Meter test centres receive electricity meters in plastic totes. Today people carry the totes along the benches and hang up the meters by hand, which is slow and leads to mix-ups. We need a meter-sorting robot on a floor track. It fetches a tote from a stand, sorts the meters by type and rating, and hangs them on the benches.

The stand is near one end of the track, on the open aisle side; the benches are on the other side. A tote is 720 x 450 x 120 mm. Under its 23 mm rim, each long side has three pockets at 175 mm pitch, 165 wide and 13 deep. The tote rests on a support 400 mm wide, with its short side to the track and 140 mm free beside each long side. Bench places are 150 mm apart.

It works indoors on a concrete floor, in daily shifts. Nothing held may drop if power or air fails. No lead or hose may hang outside the arm. The six-axis arm is to be our own make, so that we can supply its spares.

We are a special-machine builder with machining, fabrication and assembly. Outside foundries, forges, moulders, printers, coaters, board makers and component dealers are at hand.

| Item | Target or limit |
|---|---|
| Stations a year | 20 |
| Run along the track | at least 2.7 m, at 0.9 m/s |
| Arm reach to wrist centre | at least 800 mm |
| Meters | three at once, 2 kg together, 45 to 70 mm across the grip |
| Full tote | 20 kg |
| Tote underside on its stand | 1,130 to 1,230 mm above floor |
| Length overall | 5.2 m |
| Width fixed to floor | 1,050 mm |
| Aisle side while travelling | 750 mm from track centre |
| Mass | 950 kg |
| Supply | 230 V single-phase, 4,650 W; air 0.6 MPa |

The designer's answer:

## What the tote and the meters ask

The full tote sets the lift and the fork: 20 kg held 702 mm out from the lift's axis is 138 Nm of tipping. The meters weigh little, but at full stretch they hang more than a metre from the shoulder.

The stand sets the lift's stroke. The fork has to pass over a standing tote, come down round it, and later rise clear of the stand. With 300 mm of lift, a carried tote's underside moves between 1,101 and 1,401 mm. The limit switches trip 3 mm before each end. The screw heads under the beams' free ends, which pass over the tote, then reach 1,366 mm, 16 mm above the highest standing tote.

## One carriage, and how it moves

| Choice | Taken | Rejected, and why |
|---|---|---|
| Tote | rides with the arm | Left on its stand, every three meters cost a return run: 2 x 2.7 m at 0.9 m/s is 6 s |
| Travel drive | rack and pinion | A 40 mm screw over 2.7 m whips near 750 rpm; at 40 mm lead that is 0.5 m/s |
| Tote grip | hooks in the side pockets | A plate under the tote meets the stand |
| Fork | one sliding stage on long fixed beams | A telescope stays shorter, but adds a second set of rails and belts |
| Large arm joints | frameless motors | A housed 750 W servo and its reducer take 155 + 43 = 198 mm; the frameless stack takes 117 |

The carriage plate is 1,158 mm long. With 3,000 mm of travel and the buffers, the track becomes 4,460 mm. Its beams are 150 x 150 x 5 tubes on feet at 935 mm pitch. Half the loaded carriage, 1.8 kN, bends one span by less than 0.02 mm.

I allow 370 kg for the loaded carriage. A runaway at 1 m/s under full drive brings 185 J + 1,800 N x 0.05 m = 275 J; each hydraulic buffer takes 330 J. At that force the pinion, 63.7 mm in pitch diameter, puts 57 Nm on a 60 Nm gearbox.

## Keeping the tote level

Four 35 mm shafts carry the fork through bushings in the cabinet's deck. Alone, these would take all the tipping on the ends of their own bores. Two fixed columns therefore guide a second level of bushings on the tie plate below. The levels are closest at the top of the lift, 157 mm between centres, where the tote alone gives 138 / 0.157 = 880 N.

A 25 x 10 ball screw lifts. It has its own brake, because the motor's brake is lost if the belt breaks. The load puts 690 N x 10 mm / 2π = 1.1 Nm on the screw, against 4 Nm.

The fork beams straddle the tote with 5 mm a side, but only 2 mm at the heads of the idler screws, so the stand has to place the tote within 2 mm sideways, less what the tote's own width and the carriage's stop take up. The buyer has still to confirm this; if the stand can't do it, the beams must be set further apart. One cross shaft at the rear drives both belts, so the stages stay level with each other and the mouth stays open. Each stage rides on two blocks 64 mm apart. Half the tote, 98 N at 154 mm, makes 15 Nm, or about 240 N up and down on the blocks. Four hooks enter the pockets; the rear pair fills them to 1 mm a side and so locates the tote.

## Torque and force, axis by axis

Link masses are estimates. At full stretch J2 holds 5 x 0.22 + 5 x 0.44 + 3.5 x 0.72 + 1 x 0.89 + 3 x 1.02 + 2 x 1.16 = 12.1 kg·m, or 119 Nm.

| Axis | Needs | Rated |
|---|---|---|
| Travel | 370 kg at 2 m/s²: 740 N | 900 N |
| Lift | about 70 kg: 690 N | 2,400 N |
| Fork | about 30 kg at 3 m/s²: 90 N | 200 N |
| J1 | arm held while the carriage brakes: 26 Nm | 110 Nm |
| J2 | 119 Nm | 145 Nm |
| J3 | 45 Nm | 67 Nm |
| J4, J5 | 11 Nm | 16 Nm |
| J6 | one outer meter, 0.67 kg at 150 mm: 1 Nm | 4.8 Nm |

Every joint has a strain wave reducer with its own crossed roller bearing. J2, J3 and J5 add a ball bearing on a hollow stub axle opposite. J4 has none; its reducer has a wider bearing instead, for 124 Nm of tilt against an estimated peak of 96.

## Holding three meters

Three parallel air grippers stand at 150 mm pitch on one plate. Their rubber pads open from 39 to 79 mm. Without air, a spring gives 20 N a jaw: 2 x 20 x 0.8 friction = 32 N against a meter's 6.5 N. Check valves lock the tote hooks.

## Making twenty a year

Twenty a year pays for sand-casting patterns, but not for dies or moulds.

| Pieces | Material | Process and what it asks |
|---|---|---|
| Track frame | S235 | sawn and laser-cut, welded; rail and rack seats milled afterwards |
| Carriage plate | 6061 | milled on both faces; all six blocks on one seat |
| Cabinet skins | 5052, 1.5 mm | laser-cut and folded |
| Pedestal | S235 | welded, then faced at both ends |
| Base, shoulder, upper arm and its covers, elbow, forearm | A356 | sand-cast with draft, seats milled |
| Small arm covers | PA12 | laser-sintered |
| Motor cups; rotor shafts | 6061; 42CrMo4 | turned; journals ground |
| Wrist, fingers, hooks | 6061 | milled |
| Deck, platform; tie plate | 6061; S235 | laser-cut, then drilled, reamed and tapped |
| Lift shafts, columns | hardened shaft steel | ends turned, chromed |
| Fork beams | 6063 tube | sawn, slotted on the mill |

Rails, rack, reducers, motors, screw, belts, cylinders, grippers and electrical units are bought.

## Leads that never show

Supply and air enter at mid-track and ride a closed cable carrier. In the arm, loose cores and the air hose pass through hollow J1, the stub axle of J2, under the upper arm's side cover, and on through J3 to J6. A rotary joint with twelve slip rings and one air passage ends the run, so J6 twists nothing. The fork's lines hang in a loop, rise in a tube that travels with the lift, and reach each stage through a small chain in its beam.

## Building and servicing it

The track is levelled first; then come rails, carriage plate, travel drive, lift, cabinets, fork, arm and gripper. The arm's plug drops through its adapter and is locked through a hand hole in the pedestal. The rear cabinet's electrical units face its side doors and come straight out.

## Check against the brief

| Target | Verdict |
|---|---|
| Run 2.7 m, speed 0.9 m/s | met by design: 3.0 m, 1 m/s |
| Reach, 800 mm | met: 40 + 440 + 421 = 901 mm |
| Meters, 45 to 70 mm | met: 39 to 79 mm, 150 mm pitch; grip to be tested |
| Sorting by type and rating | missed: nothing reads the meters. Before release, a camera must be added that reads each nameplate in the tote, before the gripper covers it; its place, lens, light and lead have still to be worked out, and its reading tried on real meters |
| Tote, 20 kg | drives suffice; fork sag to be tested |
| Stand height, 1,130 to 1,230 mm | met, with 26 mm below and 16 mm above |
| Room beside the tote, 140 mm | met: the fork takes 121 mm |
| Length, 5.2 m | met: 4.58 m at home, 4.61 m with the buffer fully in |
| Floor width, 1,050 mm | met: 926 mm |
| Aisle side, 750 mm | met by the machine: 639 mm, with the arm turned to the benches; missed by the floor the scanners watch, as someone walking at 1.6 m/s crosses the 111 mm left in 0.07 s |
| Mass, 950 kg | 330 + 118 x 4.46 = 856 kg, an estimate; to be weighed |
| Supply | not shown: the motors' rated 4,350 W and 192 W at 24 V leave 108 W of the 4,650 W for losses, camera and scanners. The controls must keep the axes from drawing full power together; the draw, 29 A at 4,650 W and a power factor of 0.7, is to be measured with camera and scanners. Air at 0.6 MPa puts a hook out with 68 N |
| Nothing drops | brakes, check valves and springs provided; to be tested |
| No leads outside the arm | met |
| 20 a year | no hard tooling needed; not costed |
| Own arm, spares | castings, covers, cups and shafts are ours; the supply of bought reducers, motors and controller has yet to be secured |
| Concrete floor, daily shifts | 20 M16 anchors, bonded 125 mm deep; their hold in the buyer's concrete and the life of reducers, belts and moving leads have yet to be worked out |

The fork beams stick out into the aisle even with the tote in, and at 1 m/s they can hit someone there. Before release, safety laser scanners must be added round the track that stop every axis before anyone comes within reach; the floor they watch is taken from the aisle. Still to be worked out are their places, so that neither the stand nor the benches hide anyone from them, how far each axis runs on after a stop, and how much of the aisle that takes, which the buyer has to agree to. The model still has neither these scanners nor the camera.

Some weak spots stay open. The cable loop reaches 112 mm past the end plate at home, so the scanners must watch that end too, and clears the front cabinet's sill by only 5 mm when the buffer is fully in; a rubber lip closes that gap, but the sill must be cut lower if the filled carrier touches it. Long panels need their cut edges brushed by hand. The castings' stress has to be worked out before their patterns are made; it and the arm's tilt still have to be measured.

design.py (build123d, millimetres) builds the pieces and their assembly, and ends with product, the parts list, where each made piece names the folder of its shop programs. Its other words: bodies: what moves as one, the first standing still; joins: how the copies of a body hold; joints: a tree, each at 0 in the pose drawn; couples: gears, screws, belts and cables; cables: drawn only; order: each copy with the way it comes from, and how far; show: about six seconds of the product at work; stands: false if it is held, hung or bolted down; mounted: what a wall, door or bench holds; carries: the load of its use; yearly: how many are made in a year; spec: the ratings, loads, sizes and flows of such a product; drives: what moves each axis; tools: tool points with their payload. Part 1 of 8:

FILE: design.py
"""Meter-sorting station: a six-axis arm, a lift and a tote fork on one carriage of a floor track."""

import math
from functools import cache
from types import SimpleNamespace as Sizes

from build123d import *


# Fasteners: ISO 273 clearance holes, coarse pitches, ISO 4762 and ISO 7380 heads, hexagons
CLEAR = {2: 2.4, 2.5: 2.9, 3: 3.4, 4: 4.5, 5: 5.5, 6: 6.6, 8: 9, 10: 11, 12: 13.5, 16: 17.5}
PITCH = {2: 0.4, 2.5: 0.45, 3: 0.5, 4: 0.7, 5: 0.8, 6: 1, 8: 1.25, 10: 1.5, 12: 1.75, 16: 2, 22: 1, 33: 1.5}
FINE_PITCH = {11: 0.5, 14: 1, 20: 1, 24: 1}  # of the lock nuts on the rotors and the lift screw
CAP_HEAD = {2: (3.8, 1.5), 2.5: (4.5, 2), 3: (5.5, 2.5), 4: (7, 3), 5: (8.5, 4), 6: (10, 5), 8: (13, 6), 10: (16, 8), 12: (18, 10)}
BUTTON_HEAD = {3: (5.7, 1.65, 2), 4: (7.6, 2.2, 2.5), 5: (9.5, 2.75, 3)}
SUNK_M4 = 9  # countersink for ISO 10642
HEXAGON = {3: (5.5, 2, 2.4), 4: (7, 2.8, 3.2), 5: (8, 3.5, 4.7), 6: (10, 4, 5.2), 12: (18, 7.5, 10.8), 16: (24, 10, 14.8)}  # across flats, bolt head, nut
SLIP = 0.04  # comes off every spigot and journal that is pushed in by hand
PRESS = 0.02  # interference of pressed seats; the rotors' journals have half of it
SLIDE = 0.02  # comes off the journals that slide in their bearings (g6)
BOND = 0.03  # play of the small bearings' seats, which retaining compound fills
GAP = 0.1  # between the fixed and the moving part of a bought unit
SKIN = 1.5  # cabinet sheet
LARGE_BUSH, SMALL_BUSH, TIE_MOUNT = (10, 14, 5), (5, 8, 7), (19, 6)  # for cables: bore, hole and length; width and height
END_BUSH = Sizes(wall=2, grip=3, lip=2.5)  # rounds the mouth of a cable tube


def ring(count, circle_d, start=0):
    turns = [math.radians(start + k * 360 / count) for k in range(count)]
    return [(circle_d / 2 * math.cos(a), circle_d / 2 * math.sin(a)) for a in turns]


def row(count, pitch, middle=0):
    return [middle + (k - (count - 1) / 2) * pitch for k in range(count)]


def grid(us, vs):
    return [(u, v) for u in us for v in vs]


def both(value):
    return [value, -value]


def around(centres, points):
    return [(u + du, v + dv) for u, v in centres for du, dv in points]


CENTRE = [(0, 0)]

# Track; its pieces have their origin on the floor at mid-track
TRACK_LENGTH, TRACK_MID = 4460, 2008
BEAM, BEAM_WALL, BEAM_X, BEAM_Z = 150, 5, 248, 48
BEAM_TOP, BEAM_OUT, BEAM_IN = BEAM_Z + BEAM, BEAM_X + BEAM / 2, BEAM_X - BEAM / 2
CROSS_W, CROSS_H, CROSS_WALL = 120, 80, 5
FEET_Y = row(5, 935)
FOOT = Sizes(reach=100, length=230, z=36, t=20, bolt_x=64, stud_y=58, gusset_y=98, gusset_t=15, gusset_h=94)
FLOOR_PLATE = Sizes(inside=-23, outside=140, length=370, t=15, corner=20, anchor_y=150)
LUG_Y, LUG_T = 2040, 15
BEAM_HOLES = grid([-1655, -1575, -1495, -1455], [103])
END_PLATE_T, PLUG_T = 10, 15
END_BOLTS = grid(both(277), [84, 154])
COVER = Sizes(t=2, top=305, bottom=153, inner=267, screws=grid(row(12, TRACK_LENGTH / 12), [165]))
COVER_LENGTH = TRACK_LENGTH / 2  # two lengths a side butt at mid-track, as a 3 m sheet and brake allow
RAIL_X, RAIL_SEAT_W, RAIL_SEAT_H = 262, 50, 20
RAIL_Z = BEAM_TOP + RAIL_SEAT_H
SEAT_SHOULDER = 4  # rails and rack are pushed against it
GUIDE_30 = Sizes(w=28, h=26, length=4440, holes=row(56, 80), m=8, sink=(14, 12), block=(60, 97, 45), under=6, bolts=grid(both(20), both(20)), deep=12)
GUIDE_15 = Sizes(w=15, h=15, length=876, holes=row(15, 60), m=4, sink=(7.5, 5.3), block=(34, 61, 28), under=4.5, bolts=grid(both(13), both(13)), deep=5)
RACK = Sizes(module=2, teeth=30, pitch=20 / 3, helix=19.53, x=-186, w=24, length=4400, z=214, screws=grid([-200], row(34, 125)))
PINION_D = RACK.teeth * RACK.pitch / math.pi
RAIL_SEAT_Y, RACK_SEAT_Y, SEAT_GAP = 1120, 1062.5, 20  # each seat is two lengths, which the gantry mill takes in turn
TRAVEL, OVERTRAVEL = 3000, 10
BUFFER_X, BUFFER_Z, BUFFER_D, BUFFER_REACH, BUFFER_BLOCK_T = 203, 224, 33, 90, 65
BUFFER_TAIL = 98  # 370 kg at 1 m/s and 1800 N of drive over its 50 mm stroke make 275 J
TROUGH = Sizes(x0=32, x1=172, t=2, top=225, length=1110, count=4)  # its lengths are welded end to end
CARRIER = Sizes(x=102, w=131, t=68, top=497, bend_y=-160, moving_y=-90, fixed_y=1520, tongue=36, bolt_x=40, cheek=8, bracket_t=6)  # 150 still lie flat with the far buffer fully in
CARRIER_SILL = 398  # of the shell's window; the loop clears it by 5 with the home buffer fully in
SILL_LIP = Sizes(length=150, t=1, lap=15, h=20)  # it shuts the gap under the loop, and bends aside in an overrun
CARRIER_Z = BEAM_Z + CROSS_H + TROUGH.t
CARRIER_END_BOLTS = grid(row(2, 20, CARRIER.fixed_y - CARRIER.tongue / 2), [TROUGH.top - 17])
INLET = Sizes(at=(-50, -40), bolts=grid(both(47), [0]), glands=row(4, 22), window=(-480, -260, 144, 184))

# Carriage
CARRIAGE = Sizes(w=600, y0=-158, y1=1000, t=20, shoulder=3)  # it clears the end plate over the buffer's whole stroke
CARRIAGE_Z = RAIL_Z + GUIDE_30.block[2]
FLOOR_Z = CARRIAGE_Z + CARRIAGE.t
BLOCKS, BLOCK_EDGE = grid(both(RAIL_X), row(3, 460, 390)), RAIL_X + GUIDE_30.block[0] / 2
STRIKER_Y, STRIKER_L, STRIKER_Z = 415, 70, 211
BUFFER_GAP = STRIKER_L / 2 + OVERTRAVEL + BUFFER_REACH
STRIKER_BOLTS = grid([BUFFER_X], row(2, 40, STRIKER_Y))
STRIKER_DOWEL = (10, 30)
TRACK_SWITCHES = grid([BUFFER_X + 10], row(2, 2 * BUFFER_GAP - OVERTRAVEL, STRIKER_Y))  # they meet the buffer blocks halfway into the overtravel
PINION_AT = (RACK.x + PINION_D / 2, 48)
GEAR_PLATE_T, GEARBOX_H, GEARBOX_NECK = 10, 115, 60
GEAR_PLATE_BOLTS, GEARBOX_BOLTS = grid(both(45), both(68)), ring(4, 76, 45)
GUARD = Sizes(bore=100, wall=3, bottom=195, ear_t=6, screws=grid([0], both(61)), nozzle=9)
GREASE_WAY, SENSOR_WAY = (-50, 130), (52, STRIKER_Y)
CARRIER_FOOT_Y = -10
CARRIER_FOOT_BOLTS = grid(row(2, 2 * CARRIER.bolt_x, CARRIER.x), [CARRIER_FOOT_Y])
CARRIER_TOP_BOLTS = grid(row(2, 2 * CARRIER.bolt_x, CARRIER.x), [CARRIER.moving_y + CARRIER.tongue / 2])
POST, POST_WALL, PAD_T, PAD_BOLTS = 40, 4, 12, grid([-40, -65], [0])

# Front cabinet and pedestal
FRONT = Sizes(x=250, face=-202, flat=200, facet=-181, back=229, bottom=308, top=844, lip=10)
FRONT_POSTS_Y = [-132, 185]
FRONT_POSTS = grid(both(FRONT.x - SKIN - POST / 2), FRONT_POSTS_Y)
SHELL_SCREWS = grid(FRONT_POSTS_Y, [450, 780])
SHELL_WINDOW, HOOD_BUMPERS = (-102, 155, 400, 800), grid(FRONT_POSTS_Y, [420])
HOOD_SCREWS, APRON_SCREWS = grid([-165], [30, 190]), grid(both(40), [190])
TOP_PLATE_T = 12
TOP_PLATE_Z = FRONT.top - SKIN - TOP_PLATE_T
HOOD = Sizes(x=260, y0=-178, y1=218, bottom=354, corner=54, r=12)
LIGHT = Sizes(y=22, z=380, length=198, h=5, board=(240, 16), screws=both(112), plug=98, stand=2)
PEDESTAL = Sizes(y=12, w=272, corner=32, wall=4, plate=12, h=187.5, undercut=2, bolts=grid(both(52), both(52)))
ADAPTER = Sizes(w=210, t=50, r=12, bolts=grid(both(84), both(26)), bore=72)  # the arm's plug passes its bore
CONNECTOR = Sizes(flange=76, t=4, d=56, hole=60, below=20, above=70, ring=(64, 24, 52), screws=grid(both(31), both(31)))
HAND_HOLE = Sizes(w=150, h=130, z=94, r=15, lap=16, t=3, screws=grid(both(83), both(60)))  # in the pedestal's far wall
FOOT_Z = FRONT.top - SKIN + PEDESTAL.h + ADAPTER.t
SOCKET_Z = FRONT.top - SKIN + PEDESTAL.plate

# Rear cabinet; its pieces have their origin on the floor under the lift screw
REAR_Y = 615
REAR = Sizes(x=265, bulge=271, y=385, crease=285, seam=235, r=13, bottom=362, top=1003, rim=1034, flange=26)
NOTCH = [(-190, 361), (-137, 410), (178, 410), (233, 361)]
SKIRT = Sizes(x=260, y=379, top=418, screw_z=385)
STAND_OFF = 20  # of the panels from their frame
REAR_POST_Y = REAR.y - SKIN - STAND_OFF - POST / 2
REAR_POSTS = grid(both(SKIRT.x - SKIN - POST / 2), both(REAR_POST_Y))
SIDE_RAIL, SIDE_RAIL_Z = 25, 570
PANEL_MAGNETS, PANEL_PILLARS = grid(both(250), [SIDE_RAIL_Z]), grid(both(229), [470])
DECK_T = 12
DECK_Z = REAR.top - SKIN - DECK_T
SIDE_SCREWS, END_SCREWS = grid(both(254), row(3, 220)), grid(both(120), both(370))
FAN_AT, FAN_BOLTS, STOP_AT = (-155, 720), grid(both(52.5), both(52.5)), (-150, 900)
CABLE_WINDOW = (-160, 160, 425, 520, 20)
DECK_CABLE_AT, DECK_CABLE_D, CONDUIT = (110, 340), 34, Sizes(d=28, wall=2, top=40)
SADDLE = Sizes(at=(-10, DECK_CABLE_AT[1]), bore=24, screws=grid([0], both(21)))

# Lift
LIFT_RANGE = [-40, 260]  # at the lowest, a finger still has 26 between the fork's gearbox and the rim
SHAFT_D, SHAFTS = 35, grid(both(195), both(280))
COLUMNS, SPIGOT = grid([0], both(280)), (18, 8)  # two fixed columns carry a second level of bushings
SHAFT_WASHER = (13, 24, 5)
BUSHING = Sizes(d=52, length=135, flange=64, t=13, seat=4.4, bolts=ring(4, 67, 45))  # LMK35L
TIE_T, STOP_RING = 12, 10
TIE_Z = DECK_Z - BUSHING.length - LIFT_RANGE[1] - STOP_RING - TIE_T
STOP_TUBE = Sizes(d=48, wall=6, top=TIE_Z - BUSHING.length + LIFT_RANGE[0] - STOP_RING)
LIFT_PLATE = Sizes(z=343, t=10, bolts=grid(both(50), [-55, 200]))
BALL_SCREW = Sizes(d=25, lead=10, end=17, journal=20, nut=40, flange=62, flange_t=10, bolts=[(u, v) for u, v in ring(8, 51) if abs(v) > 1])  # DIN 69051
SUPPORT = Sizes(d=57, flange=85, t=15, h=45, bolts=ring(4, 70, 45), top_h=20)  # FK20 and FF20
LIFT_NUT = Sizes(d=32, h=10, slot=(4, 2), room=42)  # M20 x 1, and the hole for its tubular spanner
LIFT_BRAKE = Sizes(d=84, h=30, disc=56, hub=28)
LIFT_BELT = Sizes(pitch=5, small=24, large=48, w=15, t=2, span=133.6, z=326.8, take_up=3, end_m=6, end_deep=14)  # HTD 450-5M
LIFT_KEY = Sizes(w=6, length=25, middle=19.5, seat=3.5, way=2.8)  # DIN 6885 A; the motor's 4 Nm peak presses its flank with 9 MPa
LIFT_HUB = Sizes(d=34, length=10, screw=-14, screw_length=5)  # of the motor's pulley

# Fork; its pieces have their origin over the lift screw, level with the beams' underside
FORK_Z, FORK_RANGE = 1115, [-724, 0]
FORK_RAIL_X, FORK_RAIL_Y = 186, 277
PLATFORM = Sizes(x=220, y=302, t=10, bolts=grid(row(3, 140), both(FORK_RAIL_Y)))
FORK_BEAM = Sizes(x0=-305, x1=637, inner=230, w=100, h=65, wall=5)
FORK_RAIL_Z = FORK_BEAM.h - GUIDE_15.h  # the rail lies flush in the beam, and the stage's closed nose passes over it
RAIL_BAR = Sizes(h=FORK_RAIL_Z - FORK_BEAM.wall, screws=grid([-238, *row(4, 110, 435)], [FORK_RAIL_Y]), deep=14, notch=(28, 14))
FORK_BLOCKS_X = row(2, 64, FORK_RAIL_X - sum(FORK_RANGE) / 2)  # with either buffer fully in, 4 mm of rail are left beyond the blocks
BLOCK_SADDLE = Sizes(x=sum(FORK_BLOCKS_X) / 2, length=110, t=11, groove=(10, 5), screws=grid(FORK_BLOCKS_X, row(2, 16, FORK_RAIL_Y)))
FORK_STOP = Sizes(x=-272, length=64, h=22, screws=both(11))
FORK_BELT = Sizes(pitch=3, small=20, large=20, w=9, t=1.2, span=868, take_up=8, x=-268, y=243, z=16.5)  # driven at the rear, so that the mouth stays open
CROSS_SHAFT_D, FORK_GEAR_BOLTS = 10, grid(both(22), [8, -36])
CROSS_BEARING, CROSS_BEARING_FLANGE = (CROSS_SHAFT_D, 19, 5), (21, 1)  # F6800
PULLEY_HUB = Sizes(d=18, length=7, screw=9.3)
CROSS_SHAFT_FLAT = FORK_BEAM.inner + FORK_BEAM.wall + 1
FORK_GEAR = Sizes(w=62, axis=40, reach=75)
STAGE = Sizes(x0=315, x1=925, outer=296, bottom=67, top=137, bevel=(19, 24), bar_t=10)
BLOCK_TOP = FORK_RAIL_Z + GUIDE_15.block[2]
STAGE_BAR_Z = BLOCK_TOP + BLOCK_SADDLE.t
CLAMP = Sizes(x=495, y=245.5, length=37, w=17, heel=6.4, t=4, screws=grid(both(12), [5.3]), teeth=12, groove=(2, 1.2), channel=(18, 13, 36))
CLAMP_BOLTS, STAGE_SINK = grid(row(2, 28, CLAMP.x), [CLAMP.y]), (7.5, 5.5)
FORK_BUFFER = Sizes(length=40, w=16, h=20, free=1.5, stroke=8, screws=grid([19, 33], [0]))
BEAM_CABLE_AT, CROSS_HOSE_Z, ACCESS_D = (70, 262), 14, 7
CHAIN = Sizes(y=261.5, w=14, t=8, wall=1.5, r=18, fixed=150, moving=528, bend=540, lug=(156, 251.5), screw=(CLAMP.x + 14, 38.5))
STAGE_SCREW_AT, BAR_TOP = (360, 262), STAGE_BAR_Z + STAGE.bar_t
STAGE_PILLAR = STAGE.top - SKIN - BAR_TOP
TOTE = Sizes(x=702, z=26, length=720, w=450, h=120, rim=23, pocket=13)
TOTE_POCKETS, TOTE_RIB = (175, 130), 10  # pitch along the sides and the ends
HOOKS_X, HOOK_STROKE = row(2, 2 * TOTE_POCKETS[0], TOTE.x), 15  # a hook is clear of the tote after 11
STAGE_COVER_SCREWS = around(grid(HOOKS_X, [STAGE_SCREW_AT[1]]), [(-18, 0)])
HOOK = Sizes(widths=(TOTE_POCKETS[0] - TOTE_RIB - 2, 84), rods=(60, 30), reach=10, h=20, taper=(5, 7), sink=(6.5, 5), rod=(8, 50))  # rear and front
HOOK_GUIDE = Sizes(y0=241, bush=(8, 10, 25), inside=7, outside=13, top=7.5, screws=grid([9], [246, 261]))
HOOK_CYLINDER = Sizes(w=25, y0=242.5, y1=279.5, bore=12, rod=6, nose=3.5, caps=(7, 3), bolts=15.5, sink=(6.5, 3.5), ports=(250, 274.5), groove=10.8)  # compact cylinder, as CDQSB12-15D
HOOK_Z, HOOK_TOP = BAR_TOP + HOOK_CYLINDER.w / 2, TOTE.z + TOTE.h - TOTE.rim
CYLINDER_BLOCK = Sizes(length=54, w=10, screws=grid(both(22), [HOOK_CYLINDER.y1 + 5]), sink=(6.5, 4))
HOOK_SENSORS = list(zip(both(HOOK_CYLINDER.groove), row(2, HOOK_STROKE, 263)))  # out and in
PORT_Z, PORT, HOOK_HOSE = BAR_TOP + HOOK_CYLINDER.w, Sizes(m=5, deep=4, way=1.5), 3
FITTING = Sizes(z=4, d=6, reach=17, socket=10)  # of the push-in hose ends
VALVE_KNOB = Sizes(d=13, z0=14, z1=23)
HOSE_BRANCH = Sizes(length=30, pitch=7, h=8)
BRANCHES = grid([TOTE.x], [y + way * HOSE_BRANCH.pitch / 2 for y, way in zip(HOOK_CYLINDER.ports, both(1))])
SENSOR_BOX = Sizes(at=(TOTE.x + 60, 285), size=(30, 10, 17), bolts=grid(both(9), [0]))
SLOT_SENSOR = (4, 16)
FORK_FLAG = Sizes(x=590, w=30, gap=2, z=68)
FORK_LEADS_Z = 56  # switches and leads lie on the far beam's outer face
FORK_SWITCHES = grid([FORK_FLAG.x + (FORK_RANGE[0] - TOTE.x) / 2, FORK_FLAG.x + FORK_FLAG.w / 2 - 2], [FORK_LEADS_Z])  # the flag covers one with the tote in, the other with it out
TOTE_SWITCH = (120, 150)

# Electrics: width, height and depth of each unit, and where it sits along its panel
PANEL = Sizes(x=104.5, length=450, top=860, t=6, foot=38, bolts=grid([131], row(3, 150)), stays=grid(both(190), [SIDE_RAIL_Z]), window=(-60, 190, 310, 370, 15))
UPPER_ROW, LOWER_ROW = 720, 487  # every unit faces its door, over the side rail or between it and the skirt
UNITS = {"Servo drive": (55, 160, 115), "Braking resistor": (40, 160, 20), "Power supply": (63, 125, 113), "PLC": (130, 100, 75),
         "Terminal strip": (90, 50, 45), **dict.fromkeys(("Breaker", "Supply breaker", "Arm breaker", "Drive breaker"), (36, 85, 70)),
         "Contactor": (45, 80, 90), "Safety relay": (23, 100, 112), "Valve block": (70, 80, 60), "Arm drive": (330, 160, 130), "Grease pump": (70, 70, 150)}
DRIVE_ROW = [*[("Servo drive", y, UPPER_ROW) for y in row(3, 68, -82)], *[("Braking resistor", y, UPPER_ROW) for y in row(2, 48, 68)],
             ("Power supply", 160, UPPER_ROW), ("PLC", -80, LOWER_ROW)]
SWITCH_ROW = [("Breaker", -160, UPPER_ROW), ("Supply breaker", -112, UPPER_ROW), ("Contactor", -62, UPPER_ROW), ("Arm breaker", -12, UPPER_ROW),
              *[("Drive breaker", y, UPPER_ROW) for y in row(3, 45, 78)], ("Safety relay", 170, UPPER_ROW), ("Terminal strip", -135, LOWER_ROW), ("Valve block", 140, LOWER_ROW)]
WIRING = Sizes(channels=(395, 598, 845), riser=212, out=463, power=12, signal=28)  # heights of the runs along a panel, their riser, and how far leads lie off it
PANEL_TIES = grid(row(3, 120), WIRING.channels) + grid(both(WIRING.riser), [520, UPPER_ROW])
PANEL_STAY = REAR.bulge - SKIN - STAND_OFF - SIDE_RAIL - PANEL.x
EARTH_BAR = Sizes(at=(5, LOWER_ROW), length=170, w=10, ways=row(20, 7), bore=4.5, screws=grid(both(78), [0]), washer=(5.3, 10, 0.6))
INTERFACE = Sizes(at=(90, LOWER_ROW), board=(130, 90), screws=grid(both(60), both(40)), stand=8)
ARM_PANEL_Z, ARM_PANEL_H, PUMP_AT = 705, 210, (20, 130)
SWITCH, SWITCH_BOLTS = (18, 30, 12), grid([0], both(9))
LIFT_SWITCH_Z = [TIE_Z + LIFT_RANGE[0] + 3, TIE_Z + TIE_T + LIFT_RANGE[1] - 3]  # the flag meets them just before the rubber stops
BOARD_T = 1.6
EARTH_STUD = Sizes(m=6, length=8, flange=(7.5, 0.8), y=400, skirt_z=380, side_z=480, front_z=560)

# Arm: axes
J2_X, J2_Z, UPPER_ARM, J4_OFFSET, FOREARM, J5_TO_FLANGE = 40, 330, 440, 35, 420, 84
WALL, STOCK, DRAFT = 5, 2, 1.2  # of the castings

# Arm: flat strain wave units with their frameless motors, brakes and encoders
LIP, SHIELD_RIM, SHAFT_FLAT, LEAD_HOLE, DOWEL = 1.5, 2, 0.5, 3.4, 5
PULL_DOWEL = Sizes(d=6, length=20, m=4, deep=6)  # ISO 8735: a screw in its thread draws it out of the reducer's blind hole
DOWEL_REACH, DIAMOND = 8, (0.42, 0.75)  # how deep a dowel enters its reducer; half diagonals of a diamond pin's relief, in diameters
SIZE_32 = Sizes(d=112, length=43, nose=(92, 15), bolts=ring(8, 102, 22.5), m=5, out=76, out_bolts=ring(8, 60, 22.5), out_m=6, dowels=ring(2, 60), dowel=PULL_DOWEL.d,
                hollow=20, out_bore=19, cup=82, flange=5, stator=(76, 46, 32), bearing=(25, 37, 7), seal=(30, 37, 4), brake=(68, 16), encoder=(62, 7), tail_circle=54, tail_m=3,
                waves=4, spring_t=0.4)
SIZE_25 = Sizes(d=85, length=37, nose=(68, 14), bolts=ring(8, 77, 22.5), m=4, out=56, out_bolts=ring(8, 43, 22.5), out_m=5, dowels=ring(2, 43), dowel=PULL_DOWEL.d,
                hollow=8, out_bore=8, cup=66, flange=5, stator=(60, 34, 32), bearing=(15, 24, 5), seal=(20, 26, 4), brake=(54, 12), encoder=(50, 7), tail_circle=42, tail_m=3,
                waves=3, spring_t=0.3)
SIZE_17 = Sizes(d=62, length=26.5, nose=(49, 12), bolts=ring(6, 56), m=3, out=40, out_bolts=ring(6, 30, 30), out_m=4, dowels=[], hollow=14, out_bore=13, shaft=17)
WIDE_17 = Sizes(**{**vars(SIZE_17), "d": 80, "nose": (67, 12), "bolts": ring(6, 74), "out": 58})  # J4's bearing takes 124 Nm of tilt, and J3's peak gives 96
INPUT_BEARING = (SIZE_17.shaft, 23, 4)  # 6703
SIZE_14 = Sizes(d=55, length=25, nose=(42, 11), bolts=ring(6, 49, 30), m=3, out=34, out_bolts=ring(6, 14, 30), out_m=3, dowels=ring(2, 25), dowel=3,
                hollow=8.6, out_bore=9, cup=41, flange=4, stator=(38, 22, 20), bearing=(12, 21, 5), seal=(17, 23, 3), brake=(37, 9), encoder=(37, 6), tail_circle=31, tail_m=2,
                waves=3, spring_t=0.3)
WAVE_SPRING = Sizes(fitted=1.6, w=1.5, play=0.2, bite=0.15)  # it takes up the stack's 0.15 either way, and is drawn that far into its seats
TAIL = Sizes(hub=3.6, spline=5.4, nut=5, bore=6, ring=13, cavity=14, spigot=16)  # diameters in brake and encoder, over the shaft's
PILOT, RING_HUB = 1.5, (2, -2.5)  # length of the pilots; the ends of the encoder ring's hub, from the brake's back
TUBE_WALL, J6_TUBE, TUBE_HOLDER = 0.5, Sizes(d=8, wall=0.25, bush=8), Sizes(t=4, seat=2.2, flat=-12)
WRIST_BELT = Sizes(pitch=3, small=20, large=30, w=6, t=1.2, take_up=4)
WRIST_SET_SCREW = Sizes(m=3, length=4)  # two in each pulley, sunk below the roots of its teeth
SERVO_40 = Sizes(w=40, length=88, pilot=30, bolts=ring(2, 46, 45), m=4, shaft=8, reach=25, flange=6)
SERVO_60 = Sizes(w=60, length=125, pilot=50, bolts=ring(4, 70, 45), m=5, shaft=14, reach=30, flange=8)
SERVO_80 = Sizes(w=80, length=155, pilot=70, bolts=ring(4, 90, 45), m=6, shaft=19, reach=35, flange=10)

# Arm: base and shoulder, from the underside of the foot
BASE = Sizes(foot=190, pad=46, pad_t=13, relief=5, top=195, deck=148, deck_t=14, scoop=(120, 24), bolts=grid(both(77), both(77)), dowels=[(64, 88), (-64, -88)])
WEB = Sizes(top=147, t=12, fillet=6, bore=44, pad=2.6, pad_r=(31, 34), ramp=10)  # it carries the arm; its hub's pads run out without a step
BASE_LEDGE = Sizes(w=60, h=15)  # datum between the front pads
BASE_ROWS = [(-4, 109.5, 93.2), (100, 99.5, 87.3), (197, 77.6, 75.5)]  # height, radius over the corners, half width over the flats
BASE_HOLES = [(25, 161, 10.5), (25, 181, 6.5)]  # grease way and zeroing hole: y, z and diameter
HATCH = Sizes(x=-96, w=104, z0=18, z1=182, window=(70, 76, 78), screws=grid(both(43), [30, 126]), t=9)
BATTERY = Sizes(w=60, h=36, z=74, face=4, play=0.2)
BATTERY_STRAP = Sizes(w=22, length=58, screws=grid([0], row(2, 48, BATTERY.z)), plug=12, boss=8, pilot=2.3)
NECK = Sizes(r=78, z=196, floor=12, ledge=243, half=55, flat=75.5, flat_z=219)
EQUIPMENT_PAD = Sizes(z=230, length=46, w=20, holes=both(12))
BARREL_HALF, J2_BARREL_R, J3_BARREL_R = 74, 62, 54
SHOULDER_SLOPE = Sizes(angle=45, window=58, along=-46, screws=grid(both(30), both(30)), lid=74)

# Arm: upper arm, from J2; its outline runs round these circles, hollow where the radius is negative
UPPER_OUTLINE = [(0, 0, 66), (148, 152, -140), (408, 245, -400), (0, UPPER_ARM, 47), (415, 255, 500), (215, 125, 300)]
LEG = Sizes(pad=75, inner=76.5, floor=81, seat=84, rim=95, edge=7)
CROTCH = Sizes(roofs=[(117, 55), (122, 15)], low_r=22, high=250, high_r=55)
UPPER_COVER_SCREWS = [(24, 398), (-4, 165), (-73, 165), (-54, 0), (-66, 335), (-42, 425)]
UPPER_COVER_ROWS = [(0, 0), (6, 1), (12, 6), (17, 16), (20, 32)]  # height over the seam, inset
UPPER_COVER_SEAT = 5.5  # of its screws
UPPER_COVER_ROOM = [(0, 4), (5, 4.8), (9.5, 9), (13.5, 18), (16, 32)]
TRUNNION = Sizes(bearing=(40, 52, 7), spigot=44, bore=32, flange=(66, 4), bolts=ring(4, 56, 45), m=4, reach=17)

# Arm: elbow from J3, forearm from where J4 passes over J3, wrist from J5
ELBOW = Sizes(half=54, top=97, bottom=-42, back=-56, body=42, front=55, ring=58, cover=54, screws=grid(both(45), [-18, 66]))
COLLAR = Sizes(d=100, floor=3, spigot=38)
ELBOW_BOSSES, COVER_BOSSES = Sizes(at=grid([28], both(42)), d=18, top=98), Sizes(at=grid([-7], both(22)), d=10, top=99)
J4_OUTPUT = ELBOW.front + COLLAR.floor + SIZE_17.length
MOTOR_PLATE_T, MOTOR_PLATE_BOLTS, MOTOR_PAD_D = 4, grid(both(29), [0]), 17
J4_SPAN, J4_MOTOR_X, J4_BELT_X = 33, 31, 41
J4_SHAFT_HOLE, BELT_PORT = 12, Sizes(d=12, at=(40, 53), y=52.5)  # room for the motor's shaft, and a port for trying the belt's tension
FORE_OUTLINE = [(232, 0, 46), (262, 28.5, 80), (335, 148.5, 200), (FOREARM, 0, 41), (335, -148.5, 200), (262, -28.5, 80)]
FORE = Sizes(r=49.5, rim=53, crown=3.5, gap=29.5, crotch=337, wall=8, near_seat=-36, plug=40)
FORE_COVER_SCREWS = [(197, 0), (335, 40), (335, -40), (386, 33), (386, -33)]
FORE_COVER_ROWS = [(0, 0), (7, 0.8), (11.5, 3), (14, 8)]
FORE_COVER_ROOM = [(0, 2.5), (6, 3.2), (10, 5), (11.5, 9)]
FORE_PADS_X = [216, 402]
FORE_BOSSES, FORE_STUDS = Sizes(at=grid([222], both(7)), d=10, top=53), Sizes(at=grid([178], both(18)), d=9, top=50.5)
WRIST = Sizes(half=28, r=33, face=26.5, seat=23.5, back=-22, edge=5)
J5_SPAN, J5_BELT_Y = 144, 58.5
J5_SEAT = WRIST.face + SIZE_17.nose[1]
WRIST_TRUNNION = Sizes(bearing=(40, 50, 6), spigot=43, bore=35, flange=(59, 3), bolts=ring(4, 51, 45), m=3, reach=14)
TOOL_FLANGE = Sizes(d=40, t=12, pilot=0.7, seat=4.5, recess=(20, 4), bolts=ring(4, 31.5, 45), dowel=[(0, 15.75)])  # ISO 9409-1-31.5-4-M5
J6_OUTPUT = J5_TO_FLANGE - TOOL_FLANGE.t

# Gripper, from the tool flange
SHROUD = Sizes(x0=47, x1=130, y=222, z=54, corner=19, t=1, screws=grid([81], [-150, 0, 150]))
TOOL_PLATE_X, TOOL_PLATE_T = 78, 6
BACK_PILLAR = TOOL_PLATE_X - SHROUD.x0 - SHROUD.t
TOOL_FACE = TOOL_PLATE_X + TOOL_PLATE_T
SPOOL = Sizes(bore=17, foot_t=6, room=41, waist=46, head=68, head_t=5, outlet=[(0, 60)], bush=(9, 11, 5))
ROTARY = Sizes(d=33, stem=12, start=8, socket=16, squeeze=0.08, body=18)
SPOOL_BOLTS, BACK_POSTS = ring(4, 57, 45), grid(both(215), both(16))
STATIONS = row(3, 150)
REST = Sizes(w=88, z0=20, z1=48, t=2, tab=(10, 10), bolts=grid(both(30), [34]))
REST_PILLAR, REST_STUD = 35, Sizes(m=4, length=8, flange=(5.5, 0.8))
GRIPPER = Sizes(w=110, h=38, t=25, stroke=20, bolts=grid(both(42), both(14)))
FINGER = Sizes(outer=32, t=6, h=37, joint=167, tip=232, link=(135, 204), link_t=5, pad_t=2.5, bevel=3)
RUBBER_PAD = Sizes(t=4, ramp=(5, 3))  # it stands 1.5 proud of link and screws, and its tip leads the meter in; the jaws open from 39 to 79
JAW_BOLTS, FINGER_BOLTS, PAD_BOLTS_AT = grid([142, 154], both(12.5)), grid([185, 198], both(12.5)), [(211, 12), (225, -12)]
TOOL_VALVES, TOOL_VALVE = [-76, -60, 75], (15, 46, 22)
VALVE_BOLTS = grid([0], both(19))
TOOL_BOARD = Sizes(y=150, board=(70, 48), screws=grid(both(30), both(19)))
JAW_SENSORS, SENSOR_SLOT_Z = [(6, 15), (6 + GRIPPER.stroke, -15)], 20  # shut and open; with a meter in the jaws both are off
SENSOR_HOLES = grid([y + 60 for y in STATIONS], [0])


# ---------------------------------------------------------------- features
CUT, KEEP = Mode.SUBTRACT, Mode.INTERSECT
WAY = {"+x": (1, 0, 0), "-x": (-1, 0, 0), "+y": (0, 1, 0), "-y": (0, -1, 0), "+z": (0, 0, 1), "-z": (0, 0, -1)}
ON_FACE, UNDER_FACE = (Align.CENTER, Align.CENTER, Align.MIN), (Align.CENTER, Align.CENTER, Align.MAX)


def across(axis, level):
    """The sketch plane square to an axis; its u and v are the other two axes, in the order x, y, z."""
    return {"x": Plane.YZ.offset(level), "y": Plane.XZ.offset(-level), "z": Plane.XY.offset(level)}[axis]


def spots(side, level, points=CENTRE):
    """Places on the face that looks toward side, each with its z out of that face."""
    k = "xyz".index(side[1])
    return [Plane((*p[:k], level, *p[k:]), WAY["+y" if k == 0 else "+x"], WAY[side]).location for p in points]


def outline(corners):
    """A sketch through corners (u, v) or (u, v, radius)."""
    with BuildSketch() as sketch:
        area = sum(a[0] * b[1] - a[1] * b[0] for a, b in zip(corners, [*corners[1:], corners[0]]))
        Polygon(*[c[:2] for c in (corners if area > 0 else corners[::-1])], align=None)
        for u, v, radius in (c for c in corners if len(c) == 3 and c[2]):
            fillet(sketch.vertices().sort_by_distance((u, v, 0))[0], radius)
    return sketch.face()


def rectangle(u0, u1, v0, v1, radius=0):
    return outline([(u0, v0, radius), (u1, v0, radius), (u1, v1, radius), (u0, v1, radius)])


def octagon(u, v, corner, radius=0):
    half = [(u - corner, -v), (u, corner - v), (u, v - corner), (u - corner, v)]
    return outline([(s * a, s * b, radius) for s in both(1) for a, b in half])


def oblong(u, v, length, width, angle=0):
    with BuildSketch() as sketch:
        with Locations((u, v)):
            SlotOverall(length, width, rotation=angle)
    return sketch.face()


def hoop(circles, inset=0):
    """A sketch of arcs and tangents that runs anticlockwise round circles (u, v, radius)."""
    circles = [(Vector(u, v), r - inset) for u, v, r in circles]
    runs = []
    for (a, ra), (b, rb) in zip(circles, circles[1:] + circles[:1]):
        way = (b - a).normalized().rotate(Axis.Z, math.degrees(math.asin((ra - rb) / (b - a).length)))
        out = Vector(way.Y, -way.X)
        runs.append((a + out * ra, b + out * rb, way))
    with BuildSketch() as sketch:
        with BuildLine():
            for (start, end, way), following in zip(runs, runs[1:] + runs[:1]):
                Line(start, end)
                TangentArc(end, following[0], tangent=way)
        make_face()
    return sketch.face()


def folded(line, t, radius):
    """The section of a bent sheet that lies to the left of line; radius is inside, unless a corner gives its own."""
    points = [Vector(*p[:2]) for p in line]
    ways = [(b - a).normalized() for a, b in zip(points, points[1:])]
    right, left = [], []
    for k, (p, a, b) in enumerate(zip(points, [ways[0], *ways], [*ways, ways[-1]])):
        q = p + Vector(-a.Y - b.Y, a.X + b.X) * (t / (1 + a.dot(b)))
        r = line[k][2] if len(line[k]) == 3 else radius
        radii = (0, 0) if k in (0, len(ways)) else (r + t, r) if a.cross(b).Z > 0 else (r, r + t)
        right.append((p.X, p.Y, radii[0]))
        left.append((q.X, q.Y, radii[1]))
    return outline(right + left[::-1])


def prism(sketch, axis, start, end, mode=Mode.ADD):
    extrude(across(axis, min(start, end)) * sketch, abs(end - start), dir=WAY["+" + axis], mode=mode)


def drafted(sketch, half, mode=Mode.ADD):
    """A sketch drawn to both sides of the parting y = 0, with draft."""
    with BuildPart() as both_sides:
        extrude(Plane.XZ * sketch, half, taper=DRAFT)
        mirror(about=Plane.XZ)
    add(both_sides.part, mode=mode)


def crowned(circles, rows, mode=Mode.ADD):
    """A smooth body along y through rows (y, inset of the outline)."""
    loft([across("y", y) * hoop(circles, inset) for y, inset in rows], mode=mode)


def block(x0, x1, y0, y1, z0, z1, mode=Mode.ADD):
    with Locations(((x0 + x1) / 2, (y0 + y1) / 2, (z0 + z1) / 2)):
        Box(abs(x1 - x0), abs(y1 - y0), abs(z1 - z0), mode=mode)


def turned(profile, mode=Mode.ADD, at=Location()):
    """Revolves a profile of (radius, z) about the z of at."""
    revolve(at * (Plane.XZ * outline(profile)), Axis.Z.located(at), mode=mode)


def sleeve(bore, outside, z0, z1, mode=Mode.ADD):
    turned([(bore / 2, z0), (outside / 2, z0), (outside / 2, z1), (bore / 2, z1)], mode)


def bosses(side, level, points, d, height, mode=Mode.ADD):
    with Locations(spots(side, level, points)):
        Cylinder(d / 2, height, align=ON_FACE, mode=mode)


def holes(side, level, points, d, depth, sink=None):
    """Holes into the face that looks toward side; sink is a counterbore's diameter and depth."""
    for size, deep in [(d, depth), sink] if sink else [(d, depth)]:
        with Locations(spots(side, level, points)):
            Cylinder(size / 2, deep, align=UNDER_FACE, mode=CUT)


def lead_in(side, level, d, size=0.5, points=CENTRE):
    with Locations(spots(side, level, points)):
        Cone(d / 2 - size, d / 2 + size, 2 * size, align=UNDER_FACE, mode=CUT)


def flatted_bore(d, z0, z1, fit=SLIP):
    """A D-shaped bore for a shaft whose flat looks toward +x."""
    with BuildSketch() as section:
        Circle((d + fit) / 2)
        with Locations((-SHAFT_FLAT, 0)):
            Rectangle(d + fit, d + 1, mode=KEEP)
    prism(section.face(), "z", z0, z1, CUT)


def hexagon(flats):
    return outline(ring(6, flats / math.cos(math.radians(30))))


def mirrored(shape):
    with BuildPart() as other_hand:
        add(shape.mirror(Plane.XZ))
    return other_hand.part


# ---------------------------------------------------------------- standard parts
def shank(m, length):
    tip = min(0.12 * m, 0.6)
    return [(0, -length), (m / 2 - tip, -length), (m / 2, tip - length)]


@cache
def make_cap_screw(m, length):
    head, key = CAP_HEAD[m]
    with BuildPart() as screw:
        turned([*shank(m, length), (m / 2, 0), (head / 2, 0), (head / 2, 0.9 * m), (0.45 * head, m), (0, m)])
        prism(hexagon(key), "z", 0.45 * m, m, CUT)
    return screw.part


@cache
def make_button_screw(m, length):
    head, high, key = BUTTON_HEAD[m]
    with BuildPart() as screw:
        turned([*shank(m, length), (m / 2, 0), (head / 2, 0), (head / 2, 0.15 * high), (0.45 * head, 0.4 * high), (0.21 * head, high), (0, high)])
        prism(hexagon(key), "z", 0.4 * high, high, CUT)
    return screw.part


def make_sunk_screw(m, length):
    with BuildPart() as screw:
        turned([*shank(m, length), (m / 2, -0.62 * m), (1.12 * m, 0), (0, 0)])
        prism(hexagon(BUTTON_HEAD[m][2]), "z", -0.4 * m, 0, CUT)
    return screw.part


def make_set_screw(m, length):
    with BuildPart() as screw:
        turned([*shank(m, length), (m / 2, 0), (0, 0)])
        prism(hexagon(m / 2), "z", -length / 2, 0, CUT)
    return screw.part


def make_tapping_screw(d, length):
    with BuildPart() as screw:
        turned([(0, -length), (0.15 * d, -length), (d / 2, 0.8 * d - length), (d / 2, 0), (0.96 * d, 0), (0.96 * d, 0.4 * d), (0.6 * d, 0.8 * d), (0, 0.8 * d)])
        prism(hexagon(2), "z", 0.3 * d, d, CUT)
    return screw.part


def hex_head(m, high):
    flats = HEXAGON[m][0]
    turned([(0, 0), (flats / 2, 0), (0.6 * flats, 0.08 * flats), (0.6 * flats, high - 0.08 * flats), (flats / 2, high), (0, high)])
    prism(hexagon(flats), "z", 0, high, KEEP)


def make_hex_bolt(m, length):
    with BuildPart() as bolt:
        hex_head(m, HEXAGON[m][1])
        turned([*shank(m, length), (m / 2, 0), (0, 0)])
    return bolt.part


@cache
def make_nut(m):
    with BuildPart() as nut:
        hex_head(m, HEXAGON[m][2])
        Hole(m / 2)
    return nut.part


def make_stud(m, length):
    with BuildPart() as stud:
        Cylinder(m / 2, length, align=UNDER_FACE)
    return stud.part


def make_weld_stud(size):
    d, t = size.flange
    with BuildPart() as stud:
        sleeve(0, size.m, 0, size.length)
        sleeve(0, d, 0, t)
    return stud.part


@cache
def make_dowel(d, length):
    with BuildPart() as dowel:
        Cylinder(d / 2, length, align=ON_FACE)
        chamfer(dowel.edges().filter_by(GeomType.CIRCLE), d / 10)
    return dowel.part


def make_pull_dowel():
    with BuildPart() as dowel:
        add(make_dowel(PULL_DOWEL.d + PRESS / 2, PULL_DOWEL.length))  # m6
        holes("+z", PULL_DOWEL.length, CENTRE, PULL_DOWEL.m, PULL_DOWEL.deep)
    return dowel.part


def make_diamond_pin(dowel, d, root, tip):
    """Its head is relieved from root to tip, so that it locates along y and gives along x; an undercut parts it from the shank."""
    narrow, wide = [share * d for share in DIAMOND]
    with BuildSketch() as relief:
        Circle(d)
        add(outline([(narrow, 0), (0, wide), (-narrow, 0), (0, -wide)]), mode=CUT)
    with BuildSketch() as undercut:
        Circle(d)
        Circle(0.45 * d, mode=CUT)
    with BuildPart() as pin:
        add(dowel)
        prism(relief.face(), "z", *sorted((root, tip)), CUT)
        prism(undercut.face(), "z", *sorted((root, root + math.copysign(d / 6, tip - root))), CUT)
    return pin.part


@cache
def make_ring(bore, outside, width):
    with BuildPart() as plain:
        sleeve(bore, outside, 0, width)
    return plain.part


def make_inner_ring(bore, outside, width):
    return make_ring(bore, bore + 0.32 * (outside - bore), width)


def make_outer_ring(bore, outside, width):
    """With its balls and shields."""
    return make_ring(bore + 0.32 * (outside - bore) + GAP, outside, width)


def make_pillar(length, m=3):
    """Hexagon spacer, male below and female above."""
    with BuildPart() as pillar:
        prism(hexagon(HEXAGON[m][0]), "z", 0, length)
        bosses("-z", 0, CENTRE, m, m + 2)
        holes("+z", length, CENTRE, m, min(length - 1, 2 * m + 2))
    return pillar.part


def make_cable_bush(bore, hole, length):
    with BuildPart() as bush:
        sleeve(bore, hole + 0.6, -length, 0)
        sleeve(bore, hole + 3, 0, 1.5)
    return bush.part


def make_end_bush(d, wall):
    inner, outer, (grip, lip) = d / 2 - wall, d / 2 + END_BUSH.wall, (END_BUSH.grip, END_BUSH.lip)
    with BuildPart() as bush:
        turned([(inner, 0), (d / 2 - PRESS, 0), (d / 2 - PRESS, -grip), (outer, -grip), (outer, lip), (inner, lip, 2)])
    return bush.part


def make_tie_mount():
    wide, high = TIE_MOUNT
    with BuildPart() as mount:
        prism(rectangle(*both(wide / 2), *both(wide / 2), 2), "z", 0, 2)
        block(-4, 4, -5, 5, 2, high)
        block(-4, 4, -2.5, 2.5, 2, high - 2, CUT)
    return mount.part


def make_guide_rail(guide):
    """A profile rail along y."""
    w, h = guide.w / 2, guide.h
    side = [(w, 0), (w, 0.3 * h), (0.7 * w, 0.45 * h), (0.7 * w, 0.6 * h), (w, 0.75 * h), (w, 0.9 * h), (0.8 * w, h)]
    with BuildPart() as rail:
        prism(outline(side + [(-u, v) for u, v in side[::-1]]), "y", *both(guide.length / 2))
        holes("+z", h, grid([0], guide.holes), CLEAR[guide.m], h, guide.sink)
    return rail.part


def make_guide_block(guide):
    (width, length, top), w, h = guide.block, guide.w / 2 + GAP / 2, guide.h
    side = [(w, 0), (w, 0.3 * h), (0.72 * w, 0.45 * h), (0.72 * w, 0.6 * h), (w, 0.75 * h), (w, 0.9 * h), (0.81 * w, h + GAP / 2)]
    with BuildPart() as runner:
        block(*both(width / 2), *both(0.36 * length), guide.under, top)
        block(*both(width / 2 - 0.5), *both(length / 2), guide.under, top - 1)  # end caps with wipers
        prism(outline(side + [(-u, v) for u, v in side[::-1]]), "y", *both(length), CUT)
        holes("+z", top, guide.bolts, guide.m, guide.deep)
    return runner.part


def servo_core(servo, play):
    """Shaft, magnet drum, brake disc and encoder disc behind a servo's flange."""
    steps = [(0.14, servo.shaft / 2), (0.55, 0.25 * servo.w), (0.66, servo.shaft / 2), (0.7, 0.33 * servo.w), (0.86, servo.shaft / 2), (0.89, 0.28 * servo.w)]
    profile, z = [], 0
    for k, (share, radius) in enumerate(steps):
        end = -share * servo.length + (-play if k % 2 else play)
        profile += [(radius + play, z), (radius + play, end)]
        z = end
    return [*profile[1:], (0, z)]


def make_servo_case(servo):
    """Stator, brake and encoder in their housing; the flange face is z = 0."""
    with BuildPart() as case:
        prism(octagon(servo.w / 2, servo.w / 2, 0.33 * servo.w, 2), "z", -0.78 * servo.length, 0)
        bosses("-z", -0.78 * servo.length, CENTRE, 0.9 * servo.w, 0.22 * servo.length)  # encoder cap
        prism(rectangle(*both(servo.w / 2), *both(servo.w / 2), 2), "z", -servo.flange, 0)
        bosses("+z", 0, CENTRE, servo.pilot - SLIP, 2.5)
        block(-7, 7, 0, servo.w / 2 + 9, -0.75 * servo.length, -0.75 * servo.length + 18)  # keyed socket
        turned([(0, 3), (servo.shaft / 2 + GAP / 2, 3), *servo_core(servo, GAP / 2)], CUT)
        holes("+z", 0, servo.bolts, CLEAR[servo.m], servo.flange)
    return case.part


def servo_shaft(servo):
    turned([(0, servo.reach), (servo.shaft / 2 - 0.5, servo.reach), (servo.shaft / 2, servo.reach - 0.5), *servo_core(servo, 0)])


def make_servo_rotor(servo):
    with BuildPart() as rotor:
        servo_shaft(servo)
        block(servo.shaft / 2 - SHAFT_FLAT, servo.shaft, *both(servo.shaft), 4, servo.reach, CUT)
    return rotor.part


def pitch_radius(belt, teeth):
    return belt.pitch * teeth / (2 * math.pi)


def make_pulley(belt, teeth, bore, flat=True):
    """A flanged toothed pulley about its middle plane."""
    r = pitch_radius(belt, teeth) - belt.t / 2
    with BuildSketch() as toothed:
        Circle(r)
        with PolarLocations(r, teeth):
            Circle(0.3 * belt.pitch, mode=CUT)
    with BuildPart() as pulley:
        prism(toothed.face(), "z", *both(belt.w / 2 + 0.3))
        for s in both(1):
            sleeve(0, 2 * r + 3, s * (belt.w / 2 + 0.3), s * (belt.w / 2 + 1.3))
        flatted_bore(bore, *both(belt.w)) if flat else Hole(bore / 2)
    return pulley.part

def make_belt(belt, span):
    """The large wheel is at the origin and the small one span along x."""
    wheels = [(0, 0, pitch_radius(belt, belt.large)), (span, 0, pitch_radius(belt, belt.small))]
    with BuildPart() as loop:
        prism(hoop(wheels, -belt.t / 2), "z", *both(belt.w / 2))
        prism(hoop(wheels, belt.t / 2), "z", *both(belt.w / 2), CUT)
    return loop.part


def unit_ears(name):
    return grid([0], both(UNITS[name][1] / 2 + 6))


def make_unit(name):
    """A panel unit on z = 0, with two ears; its leads go in at top and bottom, and are clamped from the front."""
    w, h, d = UNITS[name]
    with BuildPart() as unit:
        prism(rectangle(*both(w / 2), *both(h / 2), 2), "z", 0, d)
        block(*both(w / 2 - 3), *both(h / 2 + 12), 0, 3)
        for v in both(h / 2 - 8):
            block(*both(w / 2 - 5), v - 3, v + 3, d - 4, d, CUT)
        for v in both(h / 2):
            block(*both(w / 2 - 3), v - 4, v + 4, 7, min(d - 3, 33), CUT)
        holes("+z", 3, unit_ears(name), CLEAR[4], 3)
    return unit.part


def make_small_unit(size, bolts):
    """A switch, sensor or valve on z = 0, screwed through its body."""
    with BuildPart() as unit:
        prism(rectangle(*both(size[0] / 2), *both(size[1] / 2), 1.5), "z", 0, size[2])
        holes("+z", size[2], bolts, CLEAR[3], size[2], (6, size[2] - 5))
    return unit.part


def bare_board(size, screws):
    with BuildPart() as board:
        prism(rectangle(*both(size[0] / 2), *both(size[1] / 2)), "z", 0, BOARD_T)
        holes("+z", BOARD_T, screws, 3.2, BOARD_T)
    return board.part


# ---------------------------------------------------------------- track
def tube(u0, u1, v0, v1, wall, axis, start, end):
    prism(rectangle(u0, u1, v0, v1, 2 * wall), axis, start, end)
    prism(rectangle(u0 + wall, u1 - wall, v0 + wall, v1 - wall, wall), axis, start, end, CUT)


def make_track_beam():
    with BuildPart() as beam:
        tube(-BEAM / 2, BEAM / 2, BEAM_Z, BEAM_TOP, BEAM_WALL, "y", *both(TRACK_LENGTH / 2))
        holes("+x", BEAM / 2, COVER.screws, 5, BEAM_WALL)
        holes("+x", BEAM / 2, BEAM_HOLES, 6, BEAM_WALL)
    return beam.part


def make_cross_member():
    with BuildPart() as member:
        tube(-CROSS_W / 2, CROSS_W / 2, 0, CROSS_H, CROSS_WALL, "x", *both(BEAM_IN))
        holes("+z", CROSS_H, around([INLET.at], INLET.bolts), 5, CROSS_WALL)
    return member.part


def make_beam_plug():
    half = BEAM / 2 - BEAM_WALL - 0.05
    with BuildPart() as plug:
        prism(rectangle(*both(half), *both(half), 8), "y", 0, PLUG_T)
        holes("-y", 0, [(x - BEAM_X, z - BEAM_Z - BEAM / 2) for x, z in END_BOLTS if x > 0], 12, PLUG_T)
    return plug.part


def make_rail_seat():
    """Its face and its shoulder are milled once the track is welded."""
    with BuildPart() as seat:
        Box(RAIL_SEAT_W, 2 * RAIL_SEAT_Y - SEAT_GAP, RAIL_SEAT_H + SEAT_SHOULDER, align=ON_FACE)
        block(-RAIL_SEAT_W, GUIDE_30.w / 2, *both(RAIL_SEAT_Y), RAIL_SEAT_H, RAIL_SEAT_H + SEAT_SHOULDER, CUT)
        holes("+z", RAIL_SEAT_H, [(0, y - RAIL_SEAT_Y) for y in GUIDE_30.holes if y > 0], GUIDE_30.m, RAIL_SEAT_H)
    return seat.part


def rack_back():
    return RACK.x + RACK.module - RACK.w


def make_rack_seat():
    """It is milled with the rail seats."""
    high = RACK.z - BEAM_TOP
    with BuildPart() as seat:
        block(RACK.x - 32, RACK.x - 4, *both(RACK_SEAT_Y - SEAT_GAP / 2), 0, high + SEAT_SHOULDER)
        block(rack_back(), RACK.x, *both(RACK_SEAT_Y), high, high + SEAT_SHOULDER, CUT)
        holes("+z", high, [(x, y - RACK_SEAT_Y) for x, y in RACK.screws if y > 0], 6, high)
    return seat.part


def make_foot_plate():
    with BuildPart() as plate:
        block(0, FOOT.reach, *both(FOOT.length / 2), 0, FOOT.t)
        holes("+z", FOOT.t, [(FOOT.bolt_x, 0)], 16, FOOT.t)
        holes("+z", FOOT.t, grid([FOOT.bolt_x], both(FOOT.stud_y)), CLEAR[12], FOOT.t)
    return plate.part


def make_gusset():
    with BuildPart() as gusset:
        prism(outline([(0, 0), (FOOT.reach - 3, 0), (FOOT.reach - 3, 18, 2), (42, FOOT.gusset_h, 2), (0, FOOT.gusset_h)]), "y", *both(FOOT.gusset_t / 2))
    return gusset.part


def make_lifting_lug():
    with BuildPart() as lug:
        prism(outline([(0, 59), (42, 59, 2), (72, 85, 2), (72, 146, 22), (0, 146)]), "y", *both(LUG_T / 2))
        holes("+y", LUG_T / 2, [(38, 107)], 38, LUG_T)
    return lug.part


def make_floor_plate():
    size, half = FLOOR_PLATE, FLOOR_PLATE.length / 2
    with BuildPart() as plate:
        prism(outline([(size.inside, -half, 2), (size.outside - size.corner, -half), (size.outside, size.corner - half),
                       (size.outside, half - size.corner), (size.outside - size.corner, half), (size.inside, half, 2)]), "z", 0, size.t)
        holes("+z", size.t, grid([FOOT.bolt_x], both(size.anchor_y)), 18, size.t)
        holes("+z", size.t, grid([FOOT.bolt_x], both(FOOT.stud_y)), 12, size.t)
    return plate.part


def make_end_plate():
    half, notch = BEAM_OUT + COVER.t, row(2, CARRIER.w + 10, CARRIER.x)
    with BuildPart() as plate:
        prism(outline([(-half, BEAM_Z, 10), (half, BEAM_Z, 10), (half, COVER.top, 6), (notch[1], COVER.top, 6), (notch[1], CARRIER_Z - 2, 5),
                       (notch[0], CARRIER_Z - 2, 5), (notch[0], COVER.top, 6), (-half, COVER.top, 6)]), "y", -END_PLATE_T, 0)
        prism(oblong(226, COVER.top, 64, 10, 90), "y", -END_PLATE_T, 0, CUT)
        holes("+y", 0, END_BOLTS, CLEAR[12], END_PLATE_T)
        holes("+y", 0, grid([-130, -72], [284]), CLEAR[6], END_PLATE_T)
    return plate.part


def make_track_cover():
    x, half = BEAM_OUT + COVER.t, COVER_LENGTH / 2
    with BuildPart() as cover:
        prism(folded([(x, COVER.bottom), (x, COVER.top), (COVER.inner, COVER.top)], COVER.t, COVER.t), "y", *both(half))
        holes("+x", x, [(y - half, z) for y, z in COVER.screws if y > 0], CLEAR[6], COVER.t)
    return cover.part


def make_trough():
    floor = BEAM_Z + CROSS_H
    with BuildPart() as trough:
        prism(folded([(TROUGH.x0, TROUGH.top), (TROUGH.x0, floor), (TROUGH.x1, floor), (TROUGH.x1, TROUGH.top - 35)], TROUGH.t, TROUGH.t), "y", -TROUGH.length, 0)
        holes("-x", TROUGH.x0, around([(-TRACK_MID, 0)], CARRIER_END_BOLTS), CLEAR[6], TROUGH.t)
        prism(rectangle(*INLET.window, 12), "x", TROUGH.x0, TROUGH.x0 + TROUGH.t, CUT)
    return trough.part


def make_buffer_block():
    """Its top is the limit switch's target, and stays under it for the buffer's whole stroke."""
    with BuildPart() as holder:
        prism(rectangle(-26, 26, BEAM_TOP - BUFFER_Z, 25), "y", -BUFFER_BLOCK_T, 0)
        holes("+y", 0, CENTRE, BUFFER_D + 0.5, BUFFER_BLOCK_T)
    return holder.part


def make_buffer():
    r, head = BUFFER_D / 2, BUFFER_REACH - 14
    with BuildPart() as buffer:
        turned([(0, -BUFFER_TAIL), (r, -BUFFER_TAIL), (r, 10), (5, 10), (5, head), (12.5, head), (12.5, BUFFER_REACH, 2), (0, BUFFER_REACH)])
    return buffer.part


def make_buffer_nut():
    with BuildPart() as nut:
        sleeve(BUFFER_D, 40, 0, 6.5)
        with PolarLocations(20, 4):
            Box(3, 4, 6.5, align=ON_FACE, mode=CUT)  # for a hook spanner
    return nut.part


def make_rack():
    """Its pitch line is the y axis, and a tooth gap faces the pinion."""
    m, flank, slant = RACK.module, math.tan(math.radians(21.1)), math.tan(math.radians(RACK.helix))
    count, phase = round(RACK.length / RACK.pitch / 2), (PINION_AT[1] - TRACK_MID) % RACK.pitch + RACK.pitch / 2
    tooth = [(x, s * (RACK.pitch / 4 - 0.05 - x * flank)) for x, s in ((-1.25 * m, -1), (m, -1), (m, 1), (-1.25 * m, 1))]
    teeth = [(x, y + phase + k * RACK.pitch) for k in range(-count, count) for x, y in tooth]
    with BuildPart() as rack:
        extrude(outline([*teeth, (m - RACK.w, teeth[-1][1]), (m - RACK.w, teeth[0][1])]), RACK.w * math.hypot(1, slant), dir=(0, slant, 1))
        holes("+z", RACK.w, around([(-RACK.x, 0)], RACK.screws), 7, RACK.w, (11, 7))
    return rack.part
